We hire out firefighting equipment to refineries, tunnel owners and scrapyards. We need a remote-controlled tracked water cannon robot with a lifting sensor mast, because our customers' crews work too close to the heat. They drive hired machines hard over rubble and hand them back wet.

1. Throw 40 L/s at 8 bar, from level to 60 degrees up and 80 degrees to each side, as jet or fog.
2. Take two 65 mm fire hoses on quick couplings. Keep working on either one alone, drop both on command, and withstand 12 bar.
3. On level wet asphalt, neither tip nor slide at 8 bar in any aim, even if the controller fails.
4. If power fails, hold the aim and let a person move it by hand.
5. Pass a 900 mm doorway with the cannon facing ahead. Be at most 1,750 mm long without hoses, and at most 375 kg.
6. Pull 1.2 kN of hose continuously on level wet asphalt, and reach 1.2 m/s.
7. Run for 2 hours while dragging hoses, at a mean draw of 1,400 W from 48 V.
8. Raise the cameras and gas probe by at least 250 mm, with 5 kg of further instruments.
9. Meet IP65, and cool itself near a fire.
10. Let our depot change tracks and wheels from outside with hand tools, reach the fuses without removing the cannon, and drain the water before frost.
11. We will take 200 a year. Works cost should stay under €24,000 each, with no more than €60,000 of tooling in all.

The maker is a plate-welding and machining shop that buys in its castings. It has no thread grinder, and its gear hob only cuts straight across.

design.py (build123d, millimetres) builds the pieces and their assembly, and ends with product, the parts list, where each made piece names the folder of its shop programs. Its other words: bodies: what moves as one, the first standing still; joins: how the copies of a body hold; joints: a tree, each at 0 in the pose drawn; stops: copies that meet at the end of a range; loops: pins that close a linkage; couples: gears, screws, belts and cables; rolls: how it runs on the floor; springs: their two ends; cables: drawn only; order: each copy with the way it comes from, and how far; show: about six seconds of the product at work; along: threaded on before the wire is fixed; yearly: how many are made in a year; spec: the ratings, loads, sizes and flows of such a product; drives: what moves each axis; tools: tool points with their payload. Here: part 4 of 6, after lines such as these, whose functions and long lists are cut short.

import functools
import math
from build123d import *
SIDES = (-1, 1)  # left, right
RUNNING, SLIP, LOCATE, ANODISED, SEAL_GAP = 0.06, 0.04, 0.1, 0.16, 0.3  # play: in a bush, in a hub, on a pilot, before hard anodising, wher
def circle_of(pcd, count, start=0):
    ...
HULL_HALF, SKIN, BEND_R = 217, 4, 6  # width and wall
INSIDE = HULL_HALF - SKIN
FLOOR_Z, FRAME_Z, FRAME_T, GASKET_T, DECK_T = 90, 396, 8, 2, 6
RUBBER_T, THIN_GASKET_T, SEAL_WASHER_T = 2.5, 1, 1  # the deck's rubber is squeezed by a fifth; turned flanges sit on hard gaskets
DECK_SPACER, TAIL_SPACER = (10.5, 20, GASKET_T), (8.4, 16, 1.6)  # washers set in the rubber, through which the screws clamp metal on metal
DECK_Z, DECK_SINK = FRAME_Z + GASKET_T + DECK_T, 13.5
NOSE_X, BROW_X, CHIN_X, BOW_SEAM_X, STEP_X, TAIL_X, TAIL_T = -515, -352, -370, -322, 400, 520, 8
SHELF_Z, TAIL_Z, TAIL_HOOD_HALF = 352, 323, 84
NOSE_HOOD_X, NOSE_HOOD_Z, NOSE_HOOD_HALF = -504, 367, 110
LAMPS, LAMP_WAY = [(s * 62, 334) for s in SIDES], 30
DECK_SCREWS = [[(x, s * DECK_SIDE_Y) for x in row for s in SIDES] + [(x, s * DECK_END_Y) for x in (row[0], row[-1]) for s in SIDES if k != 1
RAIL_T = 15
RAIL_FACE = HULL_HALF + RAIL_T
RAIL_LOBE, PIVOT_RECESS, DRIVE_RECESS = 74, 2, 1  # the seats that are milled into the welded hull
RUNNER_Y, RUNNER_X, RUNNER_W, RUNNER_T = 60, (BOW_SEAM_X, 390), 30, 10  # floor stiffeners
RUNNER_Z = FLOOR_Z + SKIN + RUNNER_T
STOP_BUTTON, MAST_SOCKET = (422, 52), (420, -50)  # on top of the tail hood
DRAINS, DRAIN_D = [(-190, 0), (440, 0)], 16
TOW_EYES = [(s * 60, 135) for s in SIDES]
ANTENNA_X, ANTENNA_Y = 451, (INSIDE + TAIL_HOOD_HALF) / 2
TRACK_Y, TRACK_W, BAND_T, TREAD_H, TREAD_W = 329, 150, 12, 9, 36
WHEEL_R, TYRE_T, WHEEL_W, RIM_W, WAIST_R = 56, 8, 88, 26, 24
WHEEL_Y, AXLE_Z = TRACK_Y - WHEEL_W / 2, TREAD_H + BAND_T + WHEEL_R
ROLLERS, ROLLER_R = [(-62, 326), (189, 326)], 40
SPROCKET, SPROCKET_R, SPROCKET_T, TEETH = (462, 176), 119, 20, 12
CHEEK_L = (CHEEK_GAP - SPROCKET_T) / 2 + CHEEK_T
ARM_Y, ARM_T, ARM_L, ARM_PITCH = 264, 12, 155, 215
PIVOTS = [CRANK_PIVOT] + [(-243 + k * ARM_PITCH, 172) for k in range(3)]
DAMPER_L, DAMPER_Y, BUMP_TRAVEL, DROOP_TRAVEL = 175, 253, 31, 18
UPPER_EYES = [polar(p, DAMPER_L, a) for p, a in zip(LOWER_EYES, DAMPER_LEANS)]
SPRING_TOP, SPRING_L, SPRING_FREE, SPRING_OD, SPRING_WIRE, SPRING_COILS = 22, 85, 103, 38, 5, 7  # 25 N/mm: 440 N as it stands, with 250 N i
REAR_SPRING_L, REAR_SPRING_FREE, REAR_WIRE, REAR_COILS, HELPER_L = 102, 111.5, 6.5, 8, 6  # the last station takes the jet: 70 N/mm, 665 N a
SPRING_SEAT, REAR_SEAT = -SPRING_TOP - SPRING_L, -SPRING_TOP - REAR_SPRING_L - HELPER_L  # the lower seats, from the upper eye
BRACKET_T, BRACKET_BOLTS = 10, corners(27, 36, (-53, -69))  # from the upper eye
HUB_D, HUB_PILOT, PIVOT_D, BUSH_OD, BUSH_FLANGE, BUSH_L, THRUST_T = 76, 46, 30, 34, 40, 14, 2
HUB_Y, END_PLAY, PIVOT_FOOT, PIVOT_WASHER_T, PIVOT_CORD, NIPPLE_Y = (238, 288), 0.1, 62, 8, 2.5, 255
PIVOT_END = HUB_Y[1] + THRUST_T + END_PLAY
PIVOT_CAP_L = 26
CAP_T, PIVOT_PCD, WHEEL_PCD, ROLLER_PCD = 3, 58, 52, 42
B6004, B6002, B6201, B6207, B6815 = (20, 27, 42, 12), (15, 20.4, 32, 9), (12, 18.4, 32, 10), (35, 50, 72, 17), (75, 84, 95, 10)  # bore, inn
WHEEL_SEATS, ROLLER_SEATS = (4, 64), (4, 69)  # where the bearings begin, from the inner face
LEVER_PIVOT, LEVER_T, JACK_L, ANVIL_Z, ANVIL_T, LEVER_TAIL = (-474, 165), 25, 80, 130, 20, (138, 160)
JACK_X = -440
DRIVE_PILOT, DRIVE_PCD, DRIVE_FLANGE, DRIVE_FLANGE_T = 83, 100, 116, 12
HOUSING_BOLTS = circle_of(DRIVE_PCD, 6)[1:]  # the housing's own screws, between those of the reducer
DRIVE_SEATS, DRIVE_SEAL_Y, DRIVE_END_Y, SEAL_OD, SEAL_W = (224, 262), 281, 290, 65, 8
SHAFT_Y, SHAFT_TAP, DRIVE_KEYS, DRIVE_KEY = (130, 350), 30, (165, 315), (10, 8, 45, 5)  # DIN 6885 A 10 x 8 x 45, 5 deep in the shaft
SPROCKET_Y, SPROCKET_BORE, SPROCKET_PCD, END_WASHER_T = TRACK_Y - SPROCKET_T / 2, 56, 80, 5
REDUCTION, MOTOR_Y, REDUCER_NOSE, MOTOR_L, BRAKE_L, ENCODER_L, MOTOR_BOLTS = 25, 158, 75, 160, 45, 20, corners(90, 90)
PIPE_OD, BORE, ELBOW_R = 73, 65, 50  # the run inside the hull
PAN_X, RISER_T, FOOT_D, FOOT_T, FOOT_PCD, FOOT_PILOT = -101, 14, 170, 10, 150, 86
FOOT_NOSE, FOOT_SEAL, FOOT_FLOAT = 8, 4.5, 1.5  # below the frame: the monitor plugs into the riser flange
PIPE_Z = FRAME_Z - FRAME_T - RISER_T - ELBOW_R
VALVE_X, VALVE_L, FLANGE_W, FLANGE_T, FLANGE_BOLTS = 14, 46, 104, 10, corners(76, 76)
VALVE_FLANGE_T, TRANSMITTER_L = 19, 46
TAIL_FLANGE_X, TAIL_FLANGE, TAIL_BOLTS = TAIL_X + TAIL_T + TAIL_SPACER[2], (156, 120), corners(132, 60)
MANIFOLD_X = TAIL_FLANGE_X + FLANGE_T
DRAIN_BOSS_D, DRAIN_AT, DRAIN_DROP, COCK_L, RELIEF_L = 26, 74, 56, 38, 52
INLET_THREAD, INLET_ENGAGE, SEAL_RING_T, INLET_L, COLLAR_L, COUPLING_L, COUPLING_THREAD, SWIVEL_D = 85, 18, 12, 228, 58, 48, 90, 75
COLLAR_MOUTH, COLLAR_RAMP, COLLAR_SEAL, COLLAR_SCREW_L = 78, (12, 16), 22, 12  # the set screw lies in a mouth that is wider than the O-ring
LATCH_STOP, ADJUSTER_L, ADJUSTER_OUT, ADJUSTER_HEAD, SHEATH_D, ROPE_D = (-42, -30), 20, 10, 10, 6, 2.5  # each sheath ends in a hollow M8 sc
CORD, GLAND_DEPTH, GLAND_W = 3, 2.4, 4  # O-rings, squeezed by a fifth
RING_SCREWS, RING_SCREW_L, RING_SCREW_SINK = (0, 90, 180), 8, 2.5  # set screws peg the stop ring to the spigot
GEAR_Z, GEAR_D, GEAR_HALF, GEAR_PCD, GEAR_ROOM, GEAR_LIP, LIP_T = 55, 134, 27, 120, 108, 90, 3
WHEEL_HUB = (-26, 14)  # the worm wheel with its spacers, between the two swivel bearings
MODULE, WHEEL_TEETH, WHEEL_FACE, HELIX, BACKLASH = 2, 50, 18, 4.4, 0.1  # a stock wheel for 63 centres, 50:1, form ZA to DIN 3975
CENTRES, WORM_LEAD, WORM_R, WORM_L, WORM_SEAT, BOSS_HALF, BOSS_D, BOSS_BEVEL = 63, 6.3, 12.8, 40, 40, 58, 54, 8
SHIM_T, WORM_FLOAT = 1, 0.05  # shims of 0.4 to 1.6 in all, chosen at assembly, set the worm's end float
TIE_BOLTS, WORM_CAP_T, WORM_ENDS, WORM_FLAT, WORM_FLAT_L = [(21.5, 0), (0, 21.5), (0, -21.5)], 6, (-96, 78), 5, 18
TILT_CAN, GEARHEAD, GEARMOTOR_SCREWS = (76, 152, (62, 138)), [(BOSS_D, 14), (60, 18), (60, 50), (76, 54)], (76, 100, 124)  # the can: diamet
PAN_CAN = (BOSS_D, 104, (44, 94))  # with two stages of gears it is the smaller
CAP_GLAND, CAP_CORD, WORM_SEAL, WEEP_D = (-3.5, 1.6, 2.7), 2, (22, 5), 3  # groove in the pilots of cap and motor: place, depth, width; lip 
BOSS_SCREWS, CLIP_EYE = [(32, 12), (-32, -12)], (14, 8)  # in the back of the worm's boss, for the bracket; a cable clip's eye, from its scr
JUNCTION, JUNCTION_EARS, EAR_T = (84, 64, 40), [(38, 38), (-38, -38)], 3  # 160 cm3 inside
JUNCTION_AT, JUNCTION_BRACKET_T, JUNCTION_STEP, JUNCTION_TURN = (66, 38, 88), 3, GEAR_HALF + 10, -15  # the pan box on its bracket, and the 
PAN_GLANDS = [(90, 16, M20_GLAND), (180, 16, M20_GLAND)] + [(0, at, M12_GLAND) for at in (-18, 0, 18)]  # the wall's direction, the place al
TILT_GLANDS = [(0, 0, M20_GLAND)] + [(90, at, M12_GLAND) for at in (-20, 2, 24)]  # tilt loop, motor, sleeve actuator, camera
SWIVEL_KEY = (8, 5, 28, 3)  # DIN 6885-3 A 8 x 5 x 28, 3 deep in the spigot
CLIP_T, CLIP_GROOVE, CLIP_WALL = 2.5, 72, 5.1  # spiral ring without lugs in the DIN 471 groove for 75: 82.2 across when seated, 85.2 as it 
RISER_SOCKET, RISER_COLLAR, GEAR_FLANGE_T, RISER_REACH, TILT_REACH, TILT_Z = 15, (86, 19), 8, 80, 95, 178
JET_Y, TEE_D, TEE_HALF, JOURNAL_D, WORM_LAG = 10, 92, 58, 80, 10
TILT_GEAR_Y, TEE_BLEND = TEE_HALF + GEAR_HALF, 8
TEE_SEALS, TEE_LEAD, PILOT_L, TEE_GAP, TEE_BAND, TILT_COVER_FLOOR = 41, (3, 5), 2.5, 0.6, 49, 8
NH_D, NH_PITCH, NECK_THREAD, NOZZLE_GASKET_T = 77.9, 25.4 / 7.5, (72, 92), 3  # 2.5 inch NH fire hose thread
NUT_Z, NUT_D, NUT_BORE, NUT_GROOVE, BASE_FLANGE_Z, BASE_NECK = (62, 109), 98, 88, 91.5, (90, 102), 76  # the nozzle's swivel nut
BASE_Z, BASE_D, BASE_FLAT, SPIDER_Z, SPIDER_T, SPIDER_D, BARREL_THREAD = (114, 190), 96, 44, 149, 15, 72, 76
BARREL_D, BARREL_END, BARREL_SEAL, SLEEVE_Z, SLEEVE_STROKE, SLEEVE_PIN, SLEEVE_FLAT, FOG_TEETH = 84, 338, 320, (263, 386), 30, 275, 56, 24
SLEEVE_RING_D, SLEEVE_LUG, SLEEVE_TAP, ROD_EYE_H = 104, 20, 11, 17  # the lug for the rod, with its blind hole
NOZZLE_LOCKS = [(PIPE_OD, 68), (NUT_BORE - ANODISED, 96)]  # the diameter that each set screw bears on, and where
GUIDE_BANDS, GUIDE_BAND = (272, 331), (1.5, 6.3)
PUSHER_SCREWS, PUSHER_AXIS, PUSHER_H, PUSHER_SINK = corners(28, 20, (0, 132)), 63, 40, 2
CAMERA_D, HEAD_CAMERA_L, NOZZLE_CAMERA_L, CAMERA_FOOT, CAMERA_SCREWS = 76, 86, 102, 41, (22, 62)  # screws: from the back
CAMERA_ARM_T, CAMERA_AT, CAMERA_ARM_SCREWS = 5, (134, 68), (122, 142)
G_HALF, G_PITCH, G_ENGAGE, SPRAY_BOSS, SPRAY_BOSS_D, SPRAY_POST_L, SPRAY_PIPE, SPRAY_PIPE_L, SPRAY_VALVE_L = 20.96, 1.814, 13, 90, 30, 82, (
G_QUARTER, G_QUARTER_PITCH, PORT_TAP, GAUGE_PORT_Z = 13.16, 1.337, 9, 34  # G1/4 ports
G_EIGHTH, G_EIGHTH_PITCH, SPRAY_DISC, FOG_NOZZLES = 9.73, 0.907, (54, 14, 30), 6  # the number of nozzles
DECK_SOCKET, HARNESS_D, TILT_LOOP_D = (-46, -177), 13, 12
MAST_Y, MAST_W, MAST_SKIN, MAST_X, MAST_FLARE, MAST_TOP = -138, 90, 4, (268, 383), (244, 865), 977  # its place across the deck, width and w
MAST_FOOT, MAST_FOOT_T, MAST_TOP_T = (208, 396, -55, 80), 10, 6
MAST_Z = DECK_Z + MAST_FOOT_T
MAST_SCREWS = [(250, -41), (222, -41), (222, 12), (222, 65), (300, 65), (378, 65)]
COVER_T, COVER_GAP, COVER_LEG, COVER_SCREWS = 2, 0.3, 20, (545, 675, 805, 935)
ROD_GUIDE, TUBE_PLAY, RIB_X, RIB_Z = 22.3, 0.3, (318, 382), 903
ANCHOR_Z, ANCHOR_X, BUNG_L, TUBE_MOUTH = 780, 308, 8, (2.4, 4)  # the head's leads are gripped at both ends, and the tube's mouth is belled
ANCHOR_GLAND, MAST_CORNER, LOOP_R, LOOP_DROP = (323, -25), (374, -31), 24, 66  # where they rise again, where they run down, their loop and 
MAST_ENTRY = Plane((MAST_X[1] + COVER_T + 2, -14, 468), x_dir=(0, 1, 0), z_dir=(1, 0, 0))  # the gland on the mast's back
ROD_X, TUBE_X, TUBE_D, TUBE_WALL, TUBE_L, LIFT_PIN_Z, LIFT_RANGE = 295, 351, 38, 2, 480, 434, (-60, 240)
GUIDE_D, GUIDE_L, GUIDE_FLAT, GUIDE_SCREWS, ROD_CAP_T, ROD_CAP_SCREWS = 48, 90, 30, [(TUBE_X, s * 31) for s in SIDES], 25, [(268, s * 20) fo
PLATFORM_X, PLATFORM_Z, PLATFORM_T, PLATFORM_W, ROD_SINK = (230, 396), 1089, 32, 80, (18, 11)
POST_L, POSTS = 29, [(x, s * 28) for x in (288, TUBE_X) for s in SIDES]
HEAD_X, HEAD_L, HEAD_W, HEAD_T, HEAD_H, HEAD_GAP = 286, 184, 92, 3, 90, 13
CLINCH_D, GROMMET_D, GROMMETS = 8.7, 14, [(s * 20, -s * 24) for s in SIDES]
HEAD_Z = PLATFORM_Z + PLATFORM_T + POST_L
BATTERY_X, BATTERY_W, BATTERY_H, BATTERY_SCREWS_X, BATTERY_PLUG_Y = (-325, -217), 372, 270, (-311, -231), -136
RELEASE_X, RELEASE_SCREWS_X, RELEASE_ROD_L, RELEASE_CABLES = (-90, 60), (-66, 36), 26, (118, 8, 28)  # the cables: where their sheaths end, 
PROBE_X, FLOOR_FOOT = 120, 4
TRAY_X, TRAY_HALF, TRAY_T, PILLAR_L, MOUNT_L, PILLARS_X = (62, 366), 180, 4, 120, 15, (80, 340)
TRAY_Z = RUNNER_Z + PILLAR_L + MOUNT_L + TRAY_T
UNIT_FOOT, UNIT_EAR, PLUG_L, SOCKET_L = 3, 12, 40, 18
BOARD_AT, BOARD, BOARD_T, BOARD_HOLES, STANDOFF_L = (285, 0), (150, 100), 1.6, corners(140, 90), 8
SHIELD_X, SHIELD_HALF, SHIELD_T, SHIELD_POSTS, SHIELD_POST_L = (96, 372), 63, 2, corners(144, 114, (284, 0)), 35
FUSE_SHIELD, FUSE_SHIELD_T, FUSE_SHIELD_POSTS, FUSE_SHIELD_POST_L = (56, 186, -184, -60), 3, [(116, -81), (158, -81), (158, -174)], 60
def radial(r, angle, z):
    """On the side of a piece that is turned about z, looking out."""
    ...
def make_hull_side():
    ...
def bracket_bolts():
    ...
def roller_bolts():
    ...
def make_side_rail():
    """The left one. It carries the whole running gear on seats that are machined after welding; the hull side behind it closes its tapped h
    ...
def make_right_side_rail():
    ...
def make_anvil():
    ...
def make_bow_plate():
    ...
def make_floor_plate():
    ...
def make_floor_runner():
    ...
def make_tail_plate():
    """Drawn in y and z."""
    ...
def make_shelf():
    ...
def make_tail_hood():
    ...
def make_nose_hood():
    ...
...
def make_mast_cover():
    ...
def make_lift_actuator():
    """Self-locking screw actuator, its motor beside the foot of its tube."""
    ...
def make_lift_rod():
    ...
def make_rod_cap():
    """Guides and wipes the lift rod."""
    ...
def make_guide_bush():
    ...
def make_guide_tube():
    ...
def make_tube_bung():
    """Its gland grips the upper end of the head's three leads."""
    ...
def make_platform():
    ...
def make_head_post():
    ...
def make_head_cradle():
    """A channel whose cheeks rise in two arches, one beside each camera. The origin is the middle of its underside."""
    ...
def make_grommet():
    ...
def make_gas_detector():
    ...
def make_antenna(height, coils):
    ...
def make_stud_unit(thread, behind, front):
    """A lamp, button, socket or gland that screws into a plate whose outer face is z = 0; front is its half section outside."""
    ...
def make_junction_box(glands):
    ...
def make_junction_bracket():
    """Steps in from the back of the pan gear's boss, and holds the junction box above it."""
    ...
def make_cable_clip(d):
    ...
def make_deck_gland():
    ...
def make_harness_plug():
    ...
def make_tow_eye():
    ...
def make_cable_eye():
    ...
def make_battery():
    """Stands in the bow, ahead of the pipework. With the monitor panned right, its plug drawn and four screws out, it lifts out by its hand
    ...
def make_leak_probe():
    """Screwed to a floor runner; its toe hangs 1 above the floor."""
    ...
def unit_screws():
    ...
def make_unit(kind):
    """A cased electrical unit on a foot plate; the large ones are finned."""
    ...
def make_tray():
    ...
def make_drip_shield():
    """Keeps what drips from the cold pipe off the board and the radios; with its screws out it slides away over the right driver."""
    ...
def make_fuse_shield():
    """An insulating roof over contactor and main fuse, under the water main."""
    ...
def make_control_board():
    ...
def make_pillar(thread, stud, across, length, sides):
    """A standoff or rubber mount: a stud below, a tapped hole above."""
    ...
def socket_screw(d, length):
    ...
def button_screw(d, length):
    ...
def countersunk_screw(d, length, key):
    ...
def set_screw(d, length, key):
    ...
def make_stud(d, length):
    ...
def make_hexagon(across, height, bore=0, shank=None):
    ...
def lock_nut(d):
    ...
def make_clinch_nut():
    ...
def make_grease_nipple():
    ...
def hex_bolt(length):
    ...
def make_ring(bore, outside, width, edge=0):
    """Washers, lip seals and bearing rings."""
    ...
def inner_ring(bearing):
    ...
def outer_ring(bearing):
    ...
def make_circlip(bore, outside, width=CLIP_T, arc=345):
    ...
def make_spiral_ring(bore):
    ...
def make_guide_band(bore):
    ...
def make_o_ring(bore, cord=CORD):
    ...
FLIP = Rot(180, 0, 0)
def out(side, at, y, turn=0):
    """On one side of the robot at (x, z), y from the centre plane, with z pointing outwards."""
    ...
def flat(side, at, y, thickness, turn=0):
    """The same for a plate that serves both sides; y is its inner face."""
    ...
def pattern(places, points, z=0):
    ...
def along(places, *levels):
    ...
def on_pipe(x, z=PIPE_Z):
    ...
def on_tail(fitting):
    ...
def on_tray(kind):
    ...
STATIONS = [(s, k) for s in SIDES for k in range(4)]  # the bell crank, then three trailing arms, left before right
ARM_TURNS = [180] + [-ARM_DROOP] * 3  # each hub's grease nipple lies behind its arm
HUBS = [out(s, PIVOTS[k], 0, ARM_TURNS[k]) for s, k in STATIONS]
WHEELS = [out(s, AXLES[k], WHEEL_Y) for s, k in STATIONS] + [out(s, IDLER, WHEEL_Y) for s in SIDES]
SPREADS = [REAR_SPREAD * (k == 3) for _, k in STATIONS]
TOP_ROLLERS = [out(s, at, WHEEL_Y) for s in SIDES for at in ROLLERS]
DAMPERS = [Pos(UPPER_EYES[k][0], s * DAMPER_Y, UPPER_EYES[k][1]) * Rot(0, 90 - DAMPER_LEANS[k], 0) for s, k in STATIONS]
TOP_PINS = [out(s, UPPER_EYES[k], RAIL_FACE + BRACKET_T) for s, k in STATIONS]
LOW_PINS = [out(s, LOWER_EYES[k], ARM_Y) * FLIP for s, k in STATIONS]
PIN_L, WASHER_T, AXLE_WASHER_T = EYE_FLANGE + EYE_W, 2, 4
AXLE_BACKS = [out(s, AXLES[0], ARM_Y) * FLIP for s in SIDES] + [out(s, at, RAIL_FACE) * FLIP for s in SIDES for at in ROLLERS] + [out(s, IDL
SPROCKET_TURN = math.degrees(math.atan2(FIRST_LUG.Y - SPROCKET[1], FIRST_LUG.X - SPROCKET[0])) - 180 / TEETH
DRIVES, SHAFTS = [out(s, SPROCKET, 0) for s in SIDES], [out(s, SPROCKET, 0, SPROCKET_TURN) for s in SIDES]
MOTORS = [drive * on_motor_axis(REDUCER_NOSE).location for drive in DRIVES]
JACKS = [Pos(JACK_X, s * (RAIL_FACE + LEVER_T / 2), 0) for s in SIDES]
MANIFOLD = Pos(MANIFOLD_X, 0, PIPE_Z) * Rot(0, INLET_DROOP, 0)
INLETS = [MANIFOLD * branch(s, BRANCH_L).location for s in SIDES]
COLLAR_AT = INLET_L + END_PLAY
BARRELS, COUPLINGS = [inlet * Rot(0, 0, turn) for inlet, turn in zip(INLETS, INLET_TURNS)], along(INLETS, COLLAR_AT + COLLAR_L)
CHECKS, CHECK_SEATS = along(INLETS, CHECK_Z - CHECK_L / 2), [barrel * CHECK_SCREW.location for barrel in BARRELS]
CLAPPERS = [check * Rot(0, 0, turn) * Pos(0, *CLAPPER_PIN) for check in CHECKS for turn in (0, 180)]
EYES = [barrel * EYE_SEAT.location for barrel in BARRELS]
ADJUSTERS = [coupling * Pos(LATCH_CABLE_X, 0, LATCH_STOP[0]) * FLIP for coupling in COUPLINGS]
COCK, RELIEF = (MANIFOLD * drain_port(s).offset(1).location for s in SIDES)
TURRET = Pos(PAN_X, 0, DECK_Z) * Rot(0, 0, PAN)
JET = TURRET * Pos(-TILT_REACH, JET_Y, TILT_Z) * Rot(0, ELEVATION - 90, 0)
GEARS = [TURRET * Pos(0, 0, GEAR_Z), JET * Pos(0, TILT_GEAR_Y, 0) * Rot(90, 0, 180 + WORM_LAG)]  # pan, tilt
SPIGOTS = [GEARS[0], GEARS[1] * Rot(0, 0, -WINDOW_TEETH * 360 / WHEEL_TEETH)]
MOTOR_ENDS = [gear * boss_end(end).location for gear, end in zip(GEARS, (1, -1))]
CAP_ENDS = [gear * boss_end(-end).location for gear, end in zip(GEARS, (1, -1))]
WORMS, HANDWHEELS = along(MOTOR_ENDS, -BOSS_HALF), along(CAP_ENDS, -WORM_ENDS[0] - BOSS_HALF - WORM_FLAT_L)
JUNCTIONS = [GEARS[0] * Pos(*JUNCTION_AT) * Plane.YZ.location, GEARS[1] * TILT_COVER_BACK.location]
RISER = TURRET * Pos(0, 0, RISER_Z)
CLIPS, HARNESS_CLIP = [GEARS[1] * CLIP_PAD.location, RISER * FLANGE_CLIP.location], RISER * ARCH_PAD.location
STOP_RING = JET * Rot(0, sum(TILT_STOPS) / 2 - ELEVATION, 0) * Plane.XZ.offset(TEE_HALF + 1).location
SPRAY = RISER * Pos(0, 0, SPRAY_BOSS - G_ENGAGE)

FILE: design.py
SPRAY_VALVE, TRANSMITTER = SPRAY * Pos(0, 0, SPRAY_POST_L - G_ENGAGE), SPRAY * GAUGE_PORT.offset(1).location
STAND_PIPE = SPRAY_VALVE * Pos(0, 0, SPRAY_VALVE_L - G_ENGAGE)
SPRAY_HEAD = STAND_PIPE * Pos(0, 0, SPRAY_PIPE_L - G_ENGAGE)
CAMERA_ARM = JET * Plane.XZ.offset(BASE_FLAT).location
NOZZLE_TOP = JET * Plane.YZ.location

MAST = Pos(0, MAST_Y, 0)
MAST_CAP_Z = MAST_TOP + MAST_TOP_T
HEAD = MAST * Pos(HEAD_X, 0, HEAD_Z)
CAMERAS = [HEAD * Plane((s * HEAD_GAP, 0, HEAD_T + CAMERA_FOOT), x_dir=(0, 0, 1), z_dir=(s, 0, 0)).location for s in SIDES]
CAMERAS.append(JET * Pos(CAMERA_AT[0], -BASE_FLAT - CAMERA_ARM_T - CAMERA_FOOT, CAMERA_AT[1]) * Rot(0, 0, -90))
PILLARS = [Pos(x, s * RUNNER_Y, RUNNER_Z) for x in PILLARS_X for s in SIDES]
BOARD_POSTS = pattern([Pos(*BOARD_AT, TRAY_Z)], BOARD_HOLES)
SOCKETS, BUNG = [Pos(*DECK_SOCKET, DECK_Z), Pos(*MAST_SOCKET, FRAME_Z)], MAST * Pos(TUBE_X, 0, PLATFORM_Z + PLATFORM_T - BUNG_L)
HOME = Location()
HOUSING_SEATS, FOOT_SEATS = pattern(DRIVES, circle_of(DRIVE_PCD, 6, 30), RAIL_FACE + DRIVE_FLANGE_T), pattern([HOME], foot_bolts(), DECK_Z + FOOT_T)


def at_each(places, piece):
    return [place * piece for place in places]


if __name__ == "__main__":
    assembly = Compound(children=[
        *at_each([flat(s, (0, 0), INSIDE, SKIN) for s in SIDES], make_hull_side()),  # Hull side
        make_bow_plate(),  # Bow plate-1
        Pos(BOW_SEAM_X, 0, FLOOR_Z) * make_floor_plate(),  # Floor plate-1
        *at_each([Pos(0, s * RUNNER_Y, FLOOR_Z + SKIN) for s in SIDES], make_floor_runner()),  # Floor runner
        on_pipe(TAIL_X, 0) * make_tail_plate(),  # Tail plate-1
        Pos(STEP_X - SKIN, 0, 0) * make_tail_hood(),  # Tail hood-1
        *at_each([Pos(0, s * ANTENNA_Y, 0) for s in SIDES], make_shelf()),  # Shelf
        make_nose_hood(),  # Nose hood-1
        *at_each([flat(s, (0, 0), NOSE_HOOD_HALF - SKIN, SKIN) for s in SIDES], make_nose_cheek()),  # Nose cheek
        Pos(0, 0, FRAME_Z - FRAME_T) * make_deck_frame(),  # Deck frame-1
        flat(-1, (0, 0), HULL_HALF, RAIL_T) * make_side_rail(),  # Side rail-1
        flat(1, (0, 0), HULL_HALF, RAIL_T) * make_right_side_rail(),  # Right side rail-1
        *at_each([flat(s, (JACK_X, ANVIL_Z - 8), RAIL_FACE, ANVIL_T) for s in SIDES], make_anvil()),  # Anvil
        *at_each(pattern([HOME], foot_bolts(), FRAME_Z), make_ring(*DECK_SPACER)),  # Deck spacer
        Pos(0, 0, FRAME_Z + (GASKET_T - RUBBER_T) / 2) * make_deck_gasket(),  # Deck gasket-1
        Pos(0, 0, FRAME_Z + (GASKET_T - RUBBER_T) / 2) * make_front_gasket(),  # Front gasket-1
        Pos(0, 0, FRAME_Z + (GASKET_T - RUBBER_T) / 2) * make_rear_gasket(),  # Rear gasket-1
        Pos(0, 0, DECK_Z - DECK_T) * make_deck(),  # Deck-1
        Pos(0, 0, DECK_Z - DECK_T) * make_front_cover(),  # Front cover-1
        Pos(0, 0, DECK_Z - DECK_T) * make_rear_cover(),  # Rear cover-1
        *at_each(pattern([HOME], sum(DECK_SCREWS, []), DECK_Z), countersunk_screw(6, 16, 4)),  # Deck screw
        *at_each(pattern([on_pipe(TAIL_X + TAIL_T, 0)], TOW_EYES), make_tow_eye()),  # Tow eye
        *at_each(pattern([on_pipe(TAIL_X, 0)], TOW_EYES, -10.8), make_hexagon(18, 10.8, 12)),  # Tow nut

        *at_each([flat(s, (0, 0), TRACK_Y, 0) for s in SIDES], make_track()),  # Track
        *at_each([flat(s, SPROCKET, SPROCKET_Y, SPROCKET_T, SPROCKET_TURN) for s in SIDES], make_sprocket()),  # Sprocket
        *at_each([shaft * face for shaft in SHAFTS for face in (Pos(0, 0, SPROCKET_Y) * FLIP, Pos(0, 0, SPROCKET_Y + SPROCKET_T))], make_sprocket_cheek()),  # Sprocket cheek
        *at_each(SHAFTS, make_sprocket_hub()),  # Sprocket hub
        *at_each(pattern(SHAFTS, circle_of(SPROCKET_PCD, 6), SPROCKET_Y + SPROCKET_T + CHEEK_L), socket_screw(8, 60)),  # Sprocket screw
        *at_each(along(SHAFTS, SHAFT_Y[1] + 1), make_end_washer()),  # End washer
        *at_each(along(SHAFTS, SHAFT_Y[1] + 1 + END_WASHER_T), socket_screw(12, 30)),  # End screw
        *at_each(SHAFTS, make_drive_shaft()),  # Drive shaft
        *at_each(along(SHAFTS, *DRIVE_KEYS), make_key(B6207[0], DRIVE_KEY)),  # Drive key
        *at_each(DRIVES, make_drive_housing()),  # Drive housing
        *at_each(along(DRIVES, RAIL_FACE - DRIVE_RECESS), make_drive_gasket()),  # Drive gasket
        *at_each(along(DRIVES, *DRIVE_SEATS), inner_ring(B6207)),  # Drive bearing inner
        *at_each(along(DRIVES, *DRIVE_SEATS), outer_ring(B6207)),  # Drive bearing outer
        *at_each(along(DRIVES, DRIVE_SEATS[0] - CLIP_T), make_circlip(63, 75)),  # Drive circlip
        *at_each(along(DRIVES, DRIVE_SEAL_Y), make_ring(B6207[1] - 0.4, SEAL_OD + 0.2, SEAL_W)),  # Lip seal
        *at_each(HOUSING_SEATS + FOOT_SEATS + CHECK_SEATS, make_ring(8.7, 14, SEAL_WASHER_T)),  # Seal washer
        *at_each(along(HOUSING_SEATS, SEAL_WASHER_T), socket_screw(8, 45)),  # Housing screw
        *at_each(pattern(DRIVES, HOUSING_BOLTS, RAIL_FACE + DRIVE_FLANGE_T), socket_screw(8, 25)),  # Rail screw
        *at_each(DRIVES, make_reducer_case()),  # Reducer case
        *at_each(SHAFTS, make_reducer_output()),  # Reducer output
        *at_each(DRIVES, make_reducer_input()),  # Reducer input
        *at_each(MOTORS, make_drive_motor()),  # Drive motor
        *at_each(MOTORS, make_drive_rotor()),  # Drive rotor
        *at_each(MOTORS, make_drive_brake()),  # Drive brake
        *at_each(MOTORS, make_drive_encoder()),  # Drive encoder
        *at_each(pattern(MOTORS, MOTOR_BOLTS, 10), socket_screw(6, 20)),  # Motor screw

        *at_each([flat(s, PIVOTS[0], ARM_Y, ARM_T) for s in SIDES], make_bell_crank()),  # Bell crank
        *at_each([flat(s, PIVOTS[k], ARM_Y, ARM_T, ARM_TURNS[k]) for s, k in STATIONS if k], make_swing_arm()),  # Swing arm
        *at_each(HUBS, make_pivot_hub()),  # Pivot hub
        *at_each([hub * end for hub in HUBS for end in (Pos(0, 0, HUB_Y[0]), Pos(0, 0, HUB_Y[1]) * FLIP)], make_pivot_bush()),  # Pivot bush
        *at_each(HUBS, make_pivot_sleeve()),  # Pivot sleeve
        *at_each(along(HUBS, HUB_Y[0] - (THRUST_T + END_PLAY) / 2), make_o_ring(BUSH_FLANGE, PIVOT_CORD)),  # Pivot O-ring
        *at_each(along(HUBS, PIVOT_END), make_pivot_washer()),  # Pivot washer
        *at_each([hub * radial(HUB_D / 2 + 0.5, 0, NIPPLE_Y).location for hub in HUBS] + [gear * GEAR_NIPPLE.offset(0.5).location for gear in GEARS], make_grease_nipple()),  # Grease nipple
        *at_each(along(HUBS, PIVOT_END + PIVOT_WASHER_T), countersunk_screw(12, 80, 8)),  # Pivot screw
        *at_each(along(HUBS, ARM_Y + ARM_T), make_pivot_cap()),  # Pivot cap
        *at_each(pattern(HUBS, circle_of(PIVOT_PCD, 4, 45), ARM_Y + ARM_T + PIVOT_CAP_L), button_screw(6, 50)),  # Pivot cap screw
        *at_each(along(WHEELS[:8], ARM_Y + ARM_T - WHEEL_Y), make_wheel_axle()),  # Wheel axle
        *at_each(along(WHEELS[8:], RAIL_FACE + LEVER_T - WHEEL_Y), make_idler_axle()),  # Idler axle
        *at_each(WHEELS[:3] + WHEELS[4:7], make_road_wheel()),  # Road wheel
        *at_each(WHEELS[3:8:4], make_rear_wheel()),  # Rear wheel
        *at_each([rim for wheel, spread in zip(WHEELS, SPREADS) for rim in along([wheel], -spread, WHEEL_W - RIM_W + spread)], make_tyre()),  # Tyre
        *at_each(WHEELS[8:], make_idler()),  # Idler
        *at_each(along(WHEELS, *WHEEL_SEATS), inner_ring(B6004)),  # Wheel bearing inner
        *at_each(along(WHEELS, *WHEEL_SEATS), outer_ring(B6004)),  # Wheel bearing outer
        *at_each(along(WHEELS, WHEEL_SEATS[0] + B6004[3]), make_wheel_spacer()),  # Wheel spacer
        *at_each(along(WHEELS, WHEEL_SEATS[1] + B6004[3]), make_hexagon(24, 8, 16)),  # Wheel nut
        *at_each(along(WHEELS, WHEEL_W), make_wheel_cap()),  # Wheel cap
        *at_each(pattern(WHEELS, circle_of(WHEEL_PCD, 4, 45), WHEEL_W + CAP_T), button_screw(5, 12)),  # Wheel cap screw
        *at_each([flat(s, at, RAIL_FACE, BRACKET_T) for s in SIDES for at in ROLLERS], make_roller_bracket()),  # Roller bracket
        *at_each([out(s, at, RAIL_FACE + BRACKET_T) for s in SIDES for at in roller_bolts()], socket_screw(8, 20)),  # Roller bracket screw
        *at_each(along(TOP_ROLLERS, RAIL_FACE + BRACKET_T - WHEEL_Y), make_roller_axle()),  # Roller axle
        *at_each(TOP_ROLLERS, make_return_roller()),  # Return roller
        *at_each(along(TOP_ROLLERS, *ROLLER_SEATS), inner_ring(B6002)),  # Roller bearing inner
        *at_each(along(TOP_ROLLERS, *ROLLER_SEATS), outer_ring(B6002)),  # Roller bearing outer

        *at_each(along(TOP_ROLLERS, ROLLER_SEATS[0] + B6002[3]), make_roller_spacer()),  # Roller spacer
        *at_each(along(TOP_ROLLERS, ROLLER_SEATS[1] + B6002[3]), make_hexagon(18, 6, 12)),  # Roller nut
        *at_each(along(TOP_ROLLERS, WHEEL_W), make_roller_cap()),  # Roller cap
        *at_each(pattern(TOP_ROLLERS, circle_of(ROLLER_PCD, 4, 45), WHEEL_W + CAP_T), button_screw(4, 12)),  # Roller cap screw
        *at_each([flat(s, UPPER_EYES[1], RAIL_FACE, BRACKET_T) for s in SIDES], make_front_bracket()),  # Front bracket
        *at_each([flat(s, eye, RAIL_FACE, BRACKET_T) for s in SIDES for eye in UPPER_EYES[2:]], make_damper_bracket()),  # Damper bracket
        *at_each([out(s, at, RAIL_FACE + BRACKET_T) for s in SIDES for at in bracket_bolts()], button_screw(8, 20)),  # Bracket screw
        *at_each(DAMPERS, make_damper_rod()),  # Damper rod
        *at_each(DAMPERS[:3] + DAMPERS[4:7], make_damper_body(SPRING_SEAT)),  # Damper body
        *at_each(DAMPERS[3::4], make_damper_body(REAR_SEAT)),  # Rear damper body
        *at_each(along(DAMPERS[:3] + DAMPERS[4:7], SPRING_SEAT), make_damper_spring(SPRING_L, SPRING_WIRE, SPRING_COILS)),  # Damper spring
        *at_each(along(DAMPERS[3::4], REAR_SEAT + HELPER_L), make_damper_spring(REAR_SPRING_L, REAR_WIRE, REAR_COILS)),  # Rear spring
        *at_each(along(DAMPERS[3::4], REAR_SEAT), make_helper_spring()),  # Helper spring
        *at_each(TOP_PINS + LOW_PINS, make_eye_sleeve()),  # Eye sleeve
        *at_each(along(TOP_PINS + LOW_PINS, PIN_L), make_ring(10.5, 20, WASHER_T)),  # Washer
        *at_each(AXLE_BACKS, make_ring(10.5, 25, AXLE_WASHER_T)),  # Axle washer
        *at_each(along(TOP_PINS + LOW_PINS[::4], PIN_L + WASHER_T) + along(AXLE_BACKS[6:], AXLE_WASHER_T), hex_bolt(30)),  # Eye bolt
        *at_each(along([pin for pin, (_, k) in zip(LOW_PINS, STATIONS) if k], PIN_L + WASHER_T), hex_bolt(40)),  # Long axle bolt
        *at_each(along(AXLE_BACKS[:6], AXLE_WASHER_T), hex_bolt(20)),  # Axle bolt
        *at_each([flat(s, LEVER_PIVOT, RAIL_FACE, LEVER_T) for s in SIDES], make_tension_lever()),  # Tension lever
        *at_each([out(s, LEVER_PIVOT, RAIL_FACE + LEVER_T) for s in SIDES], make_ring(13, 24, 2.5)),  # Lever washer
        *at_each([out(s, LEVER_PIVOT, RAIL_FACE + LEVER_T + 2.5) for s in SIDES], socket_screw(12, 40)),  # Lever screw
        *at_each(along(JACKS, ANVIL_Z + JACK_L), set_screw(10, JACK_L, 5)),  # Jack screw
        *at_each(along(JACKS, LEVER_TAIL[1]), make_hexagon(16, 5, 10)),  # Jack nut

        Pos(PAN_X + ELBOW_R, 0, PIPE_Z + ELBOW_R) * Rot(90, 0, 180) * make_elbow(),  # Elbow-1
        TURRET * Pos(0, 0, PIPE_Z + ELBOW_R - DECK_Z) * make_riser_flange(),  # Riser flange-1
        on_pipe(PAN_X + ELBOW_R) * make_front_pipe(),  # Front pipe-1
        on_pipe(VALVE_X - VALVE_FLANGE_T) * make_tapped_flange(),  # Tapped flange-1
        Pos(VALVE_X + VALVE_L / 2, 0, PIPE_Z) * make_main_valve(),  # Main valve-1
        Pos(VALVE_X + VALVE_L / 2, 0, PIPE_Z) * make_valve_disc(),  # Valve disc-1
        on_pipe(VALVE_X + VALVE_L) * make_plain_flange(),  # Plain flange-1
        *at_each(pattern([on_pipe(VALVE_X + VALVE_L + VALVE_FLANGE_T)], FLANGE_BOLTS), socket_screw(8, 80)),  # Valve screw
        on_pipe(VALVE_X + VALVE_L + VALVE_FLANGE_T) * make_rear_pipe(),  # Rear pipe-1
        on_pipe(TAIL_FLANGE_X) * make_tail_flange(),  # Tail flange-1
        on_pipe(TAIL_X + TAIL_T + (TAIL_SPACER[2] - GASKET_T) / 2) * make_tail_gasket(),  # Tail gasket-1
        *at_each(pattern([on_pipe(TAIL_X + TAIL_T)], TAIL_BOLTS), make_ring(*TAIL_SPACER)),  # Tail spacer
        *at_each(pattern([on_pipe(TAIL_X) * FLIP], TAIL_BOLTS), make_ring(8.4, 16, 1.6)),  # Tail washer
        *at_each(pattern([on_pipe(TAIL_X) * FLIP], TAIL_BOLTS, 1.6) + pattern([on_pipe(TAIL_FLANGE_X) * FLIP], FLANGE_BOLTS), socket_screw(8, 20)),  # Tail screw
        MANIFOLD * make_manifold(),  # Manifold-1
        COCK * make_drain_cock(),  # Drain cock-1
        COCK * make_cock_handle(),  # Cock handle-1
        RELIEF * make_fitting(G_QUARTER, 19, 18, RELIEF_L),  # Relief valve-1
        *at_each(BARRELS, make_inlet_barrel()),  # Inlet barrel
        *at_each(CHECKS, make_check_valve()),  # Check valve
        *at_each(CLAPPERS, make_clapper()),  # Clapper
        *at_each(along(CHECK_SEATS, SEAL_WASHER_T), button_screw(8, 16)),  # Check screw
        *at_each(EYES, make_cable_eye()),  # Cable eye
        *at_each(INLETS, make_seal_ring()),  # Seal ring
        *at_each(along(INLETS, GLAND_DEPTH / 2, SEAL_RING_T - GLAND_DEPTH / 2), make_o_ring(INLET_THREAD)),  # Inlet O-ring
        *at_each(along(INLETS, COLLAR_AT + COLLAR_L - GLAND_DEPTH / 2), make_o_ring(COUPLING_THREAD)),  # Coupling O-ring
        *at_each(along(INLETS, COLLAR_AT), make_swivel_collar()),  # Swivel collar
        *at_each([inlet * COLLAR_SCREW.location for inlet in along(INLETS, COLLAR_AT)], set_screw(6, COLLAR_SCREW_L, 3)),  # Collar screw
        *at_each(COUPLINGS, make_quick_coupling()),  # Quick coupling
        *at_each(COUPLINGS, make_latch_bracket()),  # Latch bracket
        *at_each(COUPLINGS, make_coupling_latch()),  # Coupling latch
        *at_each(along(ADJUSTERS, ADJUSTER_OUT), make_cable_adjuster()),  # Cable adjuster
        *at_each(ADJUSTERS, make_hexagon(13, 4, 8)),  # Adjuster nut
        *at_each(along(COUPLINGS, COUPLING_L), make_hose_coupling()),  # Hose coupling
        Pos(0, 0, RUNNER_Z) * make_release_actuator(),  # Release actuator-1
        Pos(0, 0, RUNNER_Z) * make_release_rod(),  # Release rod-1
        *at_each([on_pipe(MANIFOLD_X + GLAND_W / 2), Pos(PAN_X, 0, FRAME_Z - FRAME_T - FOOT_SEAL), GEARS[0] * Pos(0, 0, GEAR_HALF + RISER_SOCKET - 7)] + along(INLETS, INLET_L + COLLAR_SEAL), make_o_ring(70)),  # Pipe O-ring
        *at_each([GEARS[0] * Pos(0, 0, WHEEL_HUB[1] + B6815[3]), GEARS[1] * Pos(0, 0, swivel_seats()[0] - CLIP_T)] + along(INLETS, INLET_L + 34), make_spiral_ring(CLIP_GROOVE)),  # Swivel circlip

        SPIGOTS[0] * make_pan_spigot(),  # Pan spigot-1
        TURRET * make_foot_gasket(),  # Foot gasket-1
        *at_each(along(FOOT_SEATS, SEAL_WASHER_T), button_screw(8, 40)),  # Foot screw
        *at_each(pattern(SPIGOTS[:1], FOOT_STOP, FOOT_T - GEAR_Z) + [place * FLIP for place in pattern(GEARS[:1], COVER_STOPS, swivel_seats()[0] - LIP_T)], socket_screw(5, 8)),  # Stop screw
        SPIGOTS[1] * make_tilt_spigot(),  # Tilt spigot-1
        STOP_RING * make_stop_ring(),  # Stop ring-1
        *at_each([SPIGOTS[1] * seat.offset(RING_SCREW_L - RING_SCREW_SINK).location for seat in ring_screw_seats()], set_screw(5, RING_SCREW_L, 2.5)),  # Ring screw
        SPIGOTS[1] * Pos(0, 0, TILT_GEAR_Y + TEE_BAND) * make_guide_band(JOURNAL_D),  # Tee band-1
        *at_each(along(SPIGOTS[1:], TILT_GEAR_Y - TEE_SEALS, TILT_GEAR_Y + TEE_SEALS), make_o_ring(75)),  # Tee O-ring
        *at_each(SPIGOTS, make_key(B6815[0], SWIVEL_KEY)),  # Swivel key
        *at_each(SPIGOTS, make_worm_wheel()),  # Worm wheel
        *at_each(along(SPIGOTS, WHEEL_HUB[0]), make_gear_spacer()),  # Gear spacer
        *at_each(along(SPIGOTS, WHEEL_FACE / 2), make_thin_gear_spacer()),  # Thin gear spacer
        *at_each(along(GEARS, *swivel_seats()), inner_ring(B6815)),  # Swivel bearing inner
        *at_each(along(GEARS, *swivel_seats()), outer_ring(B6815)),  # Swivel bearing outer
        GEARS[0] * make_gear_housing(),  # Gear housing-1
        GEARS[1] * make_tilt_housing(),  # Tilt housing-1
        GEARS[0] * make_pan_cover(),  # Pan cover-1
        GEARS[1] * make_tilt_cover(),  # Tilt cover-1
        *at_each(pattern(GEARS[:1], circle_of(GEAR_PCD, 4, 45), GEAR_HALF + GEAR_FLANGE_T + 7), make_stud(6, 80)),  # Pan stud
        *at_each(pattern(GEARS[:1], circle_of(GEAR_PCD, 4, 45), GEAR_HALF + GEAR_FLANGE_T), make_hexagon(10, 5.2, 6)),  # Pan nut
        *at_each(pattern([GEARS[1] * FLIP], circle_of(GEAR_PCD, 4, 45), 11 - swivel_seats()[0]), socket_screw(6, 80)),  # Tilt screw
        *at_each(WORMS, make_worm()),  # Worm
        *at_each(along(WORMS, -WORM_SEAT - B6201[3], WORM_SEAT), inner_ring(B6201)),  # Worm bearing inner
        *at_each(along(WORMS, -WORM_SEAT - B6201[3], WORM_SEAT), outer_ring(B6201)),  # Worm bearing outer
        *at_each(along(WORMS, -WORM_SEAT - B6201[3] - SHIM_T), make_ring(22, B6201[2] - LOCATE, SHIM_T)),  # Worm shim
        *at_each(CAP_ENDS, make_worm_cap()),  # Worm cap
        *at_each(along(CAP_ENDS + MOTOR_ENDS, CAP_GLAND[0]), make_o_ring(28, CAP_CORD)),  # Worm O-ring
        *at_each(along(CAP_ENDS, WORM_CAP_T - WORM_SEAL[1]), make_ring(B6201[0] - 0.4, WORM_SEAL[0] + 0.2, WORM_SEAL[1])),  # Worm seal
        *at_each(pattern(CAP_ENDS, TIE_BOLTS, WORM_CAP_T + 7), make_stud(5, 140)),  # Tie rod
        *at_each(pattern(CAP_ENDS, TIE_BOLTS, WORM_CAP_T), lock_nut(5)),  # Tie nut
        GEARS[0] * make_junction_bracket(),  # Junction bracket-1
        JUNCTIONS[0] * make_junction_box(PAN_GLANDS),  # Junction box-1
        JUNCTIONS[1] * make_junction_box(TILT_GLANDS),  # Tilt junction box-1
        *at_each(CLIPS, make_cable_clip(TILT_LOOP_D)),  # Cable clip
        HARNESS_CLIP * make_cable_clip(HARNESS_D),  # Harness clip-1
        *at_each(along([*CLIPS, HARNESS_CLIP], 1), socket_screw(4, 6)),  # Clip screw
        *at_each(pattern(JUNCTIONS, JUNCTION_EARS, EAR_T) + pattern([GEARS[0] * BOSS_BACK.location], BOSS_SCREWS, JUNCTION_BRACKET_T), socket_screw(4, 8)),  # Junction screw
        *at_each(HANDWHEELS, make_handwheel()),  # Handwheel
        *at_each([wheel * Pos(WORM_FLAT + 6, 0, 6) * Rot(0, 90, 0) for wheel in HANDWHEELS], set_screw(4, 6, 2)),  # Handwheel screw
        *at_each(MOTOR_ENDS[:1], make_gearmotor(*PAN_CAN)),  # Pan motor
        *at_each(MOTOR_ENDS[:1], make_gearmotor_shaft()),  # Pan motor shaft
        *at_each(MOTOR_ENDS[:1], make_monitor_encoder(PAN_CAN)),  # Pan encoder
        *at_each(MOTOR_ENDS[1:], make_tilt_motor()),  # Tilt motor
        *at_each(MOTOR_ENDS[1:], make_gearmotor_shaft()),  # Tilt motor shaft
        *at_each(MOTOR_ENDS[1:], make_monitor_encoder(TILT_CAN)),  # Tilt encoder
        RISER * make_riser_bend(),  # Riser bend-1
        JET * make_outlet_tee(),  # Outlet tee-1
        SPRAY * make_spray_post(),  # Spray post-1
        TRANSMITTER * make_fitting(G_QUARTER, 22, 20, TRANSMITTER_L),  # Pressure transmitter-1
        SPRAY_VALVE * make_spray_valve(),  # Spray valve-1
        STAND_PIPE * make_spray_pipe(),  # Spray pipe-1
        SPRAY_HEAD * make_spray_head(),  # Spray head-1
        *at_each([SPRAY_HEAD * mouth.offset(1).location for mouth in spray_jets()], make_fitting(G_EIGHTH, 12, 9, 6, 2)),  # Fog nozzle
        JET * Pos(0, 0, NECK_THREAD[1] - 0.1 * NOZZLE_GASKET_T) * make_nozzle_gasket(),  # Nozzle gasket-1
        JET * make_nozzle_base(),  # Nozzle base-1
        JET * make_nozzle_nut(),  # Nozzle nut-1
        JET * Pos(0, 0, BASE_FLANGE_Z[1]) * make_spiral_ring(NUT_GROOVE - 2 * CLIP_WALL),  # Nut circlip-1
        *at_each([JET * radial(d / 2 + 10, 180, z).location for d, z in NOZZLE_LOCKS], set_screw(6, 10, 3)),  # Nozzle lock screw
        JET * Pos(0, 0, SPIDER_Z) * make_spider(),  # Spider-1
        JET * make_baffle_stem(),  # Baffle stem-1
        JET * Pos(0, 0, SPIDER_Z) * FLIP * lock_nut(10),  # Stem nut-1
        JET * make_baffle(),  # Baffle-1
        JET * make_nozzle_barrel(),  # Nozzle barrel-1
        JET * Pos(0, 0, BASE_Z[1] - GLAND_DEPTH / 2) * make_o_ring(76),  # Barrel O-ring-1
        JET * Pos(0, 0, BARREL_SEAL) * make_o_ring(79),  # Sleeve O-ring-1
        *at_each(along([JET], *GUIDE_BANDS), make_guide_band(BARREL_D)),  # Guide band
        JET * make_nozzle_sleeve(),  # Nozzle sleeve-1
        JET * make_sleeve_actuator(),  # Sleeve actuator-1
        JET * make_sleeve_rod(),  # Sleeve rod-1
        NOZZLE_TOP * Pos(0, SLEEVE_PIN, SLEEVE_FLAT + ROD_EYE_H) * socket_screw(6, 25),  # Sleeve screw-1
        *at_each(pattern([NOZZLE_TOP], PUSHER_SCREWS, BASE_FLAT + PUSHER_H - PUSHER_SINK), socket_screw(5, 45)),  # Actuator screw
        *at_each(pattern([CAMERA_ARM], [(0, z) for z in CAMERA_ARM_SCREWS], CAMERA_ARM_T), socket_screw(5, 10)),  # Nozzle screw
        CAMERA_ARM * make_camera_arm(),  # Camera arm-1
        *at_each(CAMERAS[:2], make_camera(HEAD_CAMERA_L)),  # Head camera
        *at_each(CAMERAS[:2], make_camera_glass(HEAD_CAMERA_L)),  # Head camera glass
        CAMERAS[2] * make_nozzle_camera(),  # Nozzle camera-1
        CAMERAS[2] * make_camera_glass(NOZZLE_CAMERA_L),  # Nozzle camera glass-1
        *at_each([camera * Pos(-CAMERA_FOOT - t, 0, z) * Rot(0, -90, 0) for camera, t in zip(CAMERAS, (HEAD_T, HEAD_T, CAMERA_ARM_T)) for z in CAMERA_SCREWS], socket_screw(5, 12)),  # Camera screw

        MAST * Pos(0, 0, DECK_Z) * make_mast_foot(),  # Mast foot-1
        *at_each([MAST * flat(s, (0, 0), MAST_W / 2 - MAST_SKIN, MAST_SKIN) for s in SIDES], make_mast_side()),  # Mast side
        MAST * make_mast_front(),  # Mast front-1
        MAST * Pos(0, 0, MAST_TOP) * make_mast_top(),  # Mast top-1

        MAST * Pos(0, 0, RIB_Z) * make_mast_rib(),  # Mast rib-1
        MAST * Pos(0, 0, ANCHOR_Z) * make_lead_anchor(),  # Lead anchor-1
        MAST * make_mast_cover(),  # Mast cover-1
        *at_each([MAST * out(s, (MAST_X[1] - 8, z), MAST_W / 2 + COVER_T + COVER_GAP) for s in SIDES for z in COVER_SCREWS], button_screw(4, 8)),  # Cover screw
        *at_each(pattern([MAST], MAST_SCREWS, MAST_Z), socket_screw(6, 16)),  # Mast screw
        MAST * make_lift_actuator(),  # Lift actuator-1
        MAST * make_lift_rod(),  # Lift rod-1
        MAST * out(-1, (ROD_X, LIFT_PIN_Z), MAST_W / 2) * socket_screw(8, 100),  # Clevis screw-1
        MAST * out(1, (ROD_X, LIFT_PIN_Z), MAST_W / 2) * lock_nut(8),  # Clevis nut-1
        MAST * Pos(0, 0, MAST_CAP_Z) * make_rod_cap(),  # Rod cap-1
        *at_each(pattern([MAST], ROD_CAP_SCREWS, MAST_CAP_Z + ROD_CAP_T), button_screw(5, 30)),  # Rod cap screw
        MAST * Pos(TUBE_X, 0, MAST_CAP_Z) * make_guide_bush(),  # Guide bush-1
        *at_each(pattern([MAST], GUIDE_SCREWS, MAST_CAP_Z + 5), button_screw(5, 10)),  # Guide screw
        MAST * Pos(TUBE_X, 0, PLATFORM_Z + PLATFORM_T - TUBE_L) * make_guide_tube(),  # Guide tube-1
        BUNG * make_tube_bung(),  # Tube bung-1
        MAST * Pos(0, 0, PLATFORM_Z) * make_platform(),  # Platform-1
        MAST * Pos(ROD_X, 0, PLATFORM_Z + PLATFORM_T - ROD_SINK[1]) * socket_screw(10, 40),  # Rod screw-1
        *at_each([MAST * Pos(TUBE_X + TUBE_D / 2 + 25, 0, PLATFORM_Z + z) * Rot(0, 90, 0) for z in (8, 24)], set_screw(6, 25, 3)),  # Tube screw
        *at_each(pattern([MAST], POSTS, PLATFORM_Z + PLATFORM_T), make_head_post()),  # Head post
        *at_each(pattern([MAST * Pos(0, 0, PLATFORM_Z) * FLIP], POSTS), socket_screw(6, 70)),  # Post screw
        *at_each(pattern([MAST], POSTS, HEAD_Z + HEAD_T), make_clinch_nut()),  # Cradle nut
        HEAD * make_head_cradle(),  # Head cradle-1
        *at_each(pattern([HEAD], GROMMETS), make_grommet()),  # Grommet
        HEAD * Pos(0, 0, HEAD_T) * make_gas_detector(),  # Gas detector-1
        HEAD * FLIP * make_hexagon(18, 6, 12),  # Probe nut-1
        Pos(ANTENNA_X, -ANTENNA_Y, SHELF_Z) * make_antenna(693, (220, 485)),  # Video antenna-1
        Pos(ANTENNA_X, ANTENNA_Y, SHELF_Z) * make_antenna(824, (423,)),  # Control antenna-1
        *at_each([Pos(ANTENNA_X, s * ANTENNA_Y, SHELF_Z - SKIN) * FLIP for s in SIDES], make_hexagon(24, 8, 16)),  # Antenna nut

        Pos(0, 0, RUNNER_Z) * make_battery(),  # Battery-1
        *at_each([Pos(x, s * RUNNER_Y, RUNNER_Z + FLOOR_FOOT) for x in BATTERY_SCREWS_X for s in SIDES], socket_screw(8, 12)),  # Battery screw
        Pos(PROBE_X, -RUNNER_Y, RUNNER_Z) * make_leak_probe(),  # Leak probe-1
        *at_each(pattern([HOME], [(x, s * RUNNER_Y) for x in RELEASE_SCREWS_X for s in SIDES] + [(PROBE_X, -RUNNER_Y)], RUNNER_Z + FLOOR_FOOT), socket_screw(6, 12)),  # Floor screw
        *at_each([Pos(*at, FLOOR_Z) * FLIP for at in DRAINS], make_stud_unit(DRAIN_D, SKIN, [(26, 0), (26, 3), (20, 7)])),  # Drain plug
        *at_each(PILLARS, make_pillar(6, 8, 13, PILLAR_L, 6)),  # Tray pillar
        *at_each(along(PILLARS, PILLAR_L), make_pillar(6, 8, 20, MOUNT_L, 0)),  # Rubber mount
        Pos(0, 0, TRAY_Z - TRAY_T) * make_tray(),  # Tray-1
        *at_each(along(PILLARS, TRAY_Z - RUNNER_Z), socket_screw(6, 12)),  # Tray screw
        *at_each(on_tray("driver"), make_unit("driver")),  # Motor driver
        *at_each(on_tray("contactor"), make_unit("contactor")),  # Contactor
        *at_each(on_tray("fuse"), make_unit("fuse")),  # Main fuse
        *at_each(on_tray("small fuse"), make_unit("small fuse")),  # Converter fuse
        *at_each(on_tray("radio")[:1], make_unit("radio")),  # Video radio
        *at_each(on_tray("radio")[1:], make_unit("radio")),  # Control radio
        *at_each(on_tray("12 V"), make_unit("12 V")),  # Camera converter
        *at_each(on_tray("24 V"), make_unit("24 V")),  # Main converter
        *at_each(on_tray("level"), make_unit("level")),  # Inclinometer
        *at_each(pattern([HOME], unit_screws(), TRAY_Z + UNIT_FOOT), socket_screw(4, 8)),  # Unit screw
        *at_each(BOARD_POSTS, make_pillar(3, 4, 5.5, STANDOFF_L, 6)),  # Board standoff
        Pos(*BOARD_AT, TRAY_Z + STANDOFF_L) * make_control_board(),  # Control board-1
        *at_each(along(BOARD_POSTS, STANDOFF_L + BOARD_T), socket_screw(3, 6)),  # Board screw
        *at_each(pattern([HOME], SHIELD_POSTS, TRAY_Z), make_pillar(4, 6, 7, SHIELD_POST_L, 6)),  # Shield standoff
        Pos(0, 0, TRAY_Z + SHIELD_POST_L) * make_drip_shield(),  # Drip shield-1
        *at_each(pattern([HOME], FUSE_SHIELD_POSTS, TRAY_Z), make_pillar(4, 6, 8, FUSE_SHIELD_POST_L, 6)),  # Fuse shield standoff
        Pos(0, 0, TRAY_Z + FUSE_SHIELD_POST_L) * make_fuse_shield(),  # Fuse shield-1
        *at_each(pattern([HOME], SHIELD_POSTS, TRAY_Z + SHIELD_POST_L + SHIELD_T) + pattern([HOME], FUSE_SHIELD_POSTS, TRAY_Z + FUSE_SHIELD_POST_L + FUSE_SHIELD_T), socket_screw(4, 8)),  # Shield screw
        *at_each(pattern([on_pipe(NOSE_HOOD_X, 0) * Rot(0, 180, 0)], LAMPS), make_stud_unit(20, 10, [(46, 0), (50, 4), (50, 16), (42, 20)])),  # Lamp
        Pos(*STOP_BUTTON, FRAME_Z) * make_stud_unit(22, 44, [(30, 0), (30, 6), (20, 6), (20, 14), (40, 14), (40, 22), (30, 27)]),  # Stop button-1
        on_tail("power") * make_stud_unit(22, 36, [(34, 0), (34, 20), (26, 20), (26, 26)]),  # Power button-1
        on_tail("charge") * make_stud_unit(24, 24, [(34, 0), (34, 4), (30, 4), (30, 20)]),  # Charging socket-1
        on_tail("vent") * make_stud_unit(12, 10, [(17, 0), (17, 6)]),  # Vent plug-1
        *at_each([on_tail("release"), MAST * MAST_ENTRY.location, MAST * Pos(*ANCHOR_GLAND, ANCHOR_Z) * FLIP, BUNG * FLIP], make_deck_gland()),  # Deck gland
        MAST * MAST_ENTRY.offset(-COVER_T).location * FLIP * make_hexagon(24, 4, 20),  # Gland nut-1
        *at_each(SOCKETS, make_stud_unit(20, SOCKET_L, [(30, 0), (30, 4), (22, 4), (22, 14)])),  # Harness socket
        *at_each(SOCKETS, make_harness_plug()),  # Harness plug
    ])


# ---------------------------------------------------------------- Product
def nth(name, k, each=1):
    """The copies that belong to the k-th set, counted from 0."""
    return [f"{name}-{k * each + i + 1}" for i in range(each)]


def all_of(name, count):
    return nth(name, 0, count)


def one(*names):
    return [f"{name}-1" for name in names]


def spot(place, x=0, y=0, z=0):
    return [round(v, 3) for v in (place * Pos(x, y, z)).position]


def way(place, x=0, y=0, z=1):
    return [round(v, 6) for v in (place * Pos(x, y, z)).position - place.position]


def made(material, finish, *names, **more):
    return {name: {"folder": name.lower().replace(" ", "_"), "material": material, "finish": finish, **more} for name in names}


def bought(what, *names, **more):
    return {name: {"bought": what, **more} for name in names}


def thread(male, d, pitch, start, end):
    return {"male": male, "d": round(d, 3), "pitch": round(pitch, 3), "from": start, "to": end}


def axial(male, d, pitch, z0, z1):
    return thread(male, d, pitch, [0, 0, z0], [0, 0, z1])


def tapped(d, pitch, plane, points, depth):
    return [thread(False, d, pitch, spot(plane.location, *p), spot(plane.location, *p, -depth)) for p in points]


STAINLESS, STEEL, PLATE, ALUMINIUM = "stainless steel 304", "mild steel S235", "structural steel S355", "aluminium 6061-T6"
GREY, BLACK, RED, BRIGHT, DARK, LENS = "#cfcdc9 paint", "#1b1c1e paint", "#c4162a paint", "stainless steel", "blackened steel", "#20262c plastic"
MOTOR = "brushless servo motor 48 V 1.5 kW 3000 rpm 4.8 N m with spring-applied brake 24 V 12 N m and encoder"
REDUCER = "right-angle planetary reducer 25:1, hollow shaft 35"
DAMPER = f"coil-over damper {DAMPER_L} between eyes, 49 stroke, with its spring: {SPRING_FREE} free length and 25 N/mm, or for the last station {REAR_SPRING_FREE} and 70 N/mm of peened, preset chrome-silicon wire with ground ends, over a flat helper"
PAN_MOTOR, TILT_MOTOR = (f"sealed geared motor 24 V 50 W 3000 rpm {ratio}:1 with multi-turn absolute encoder, RS-485" for ratio in (15, 36))
VALVE = "compact wafer butterfly valve DN65, 16 bar, body 92 x 46, with EPDM face seals and a fail-shut modulating actuator 24 V 20 W with CAN, which closes from its own capacitor when its supply fails"
CHECK = "dual-plate insert check valve DN65, 16 bar, for a 76 bore, with its springs and EPDM seals"
RELEASE = "self-locking cable-pull linear actuator 24 V 50 W, 16 stroke, 3000 N, IP67, with end switches and two PTFE-lined Bowden cables with 2.5 stainless 1 x 19 rope"
DRAIN_COCK = "mini ball valve R1/4, 30 bar, nickel-plated brass, with a wing handle"
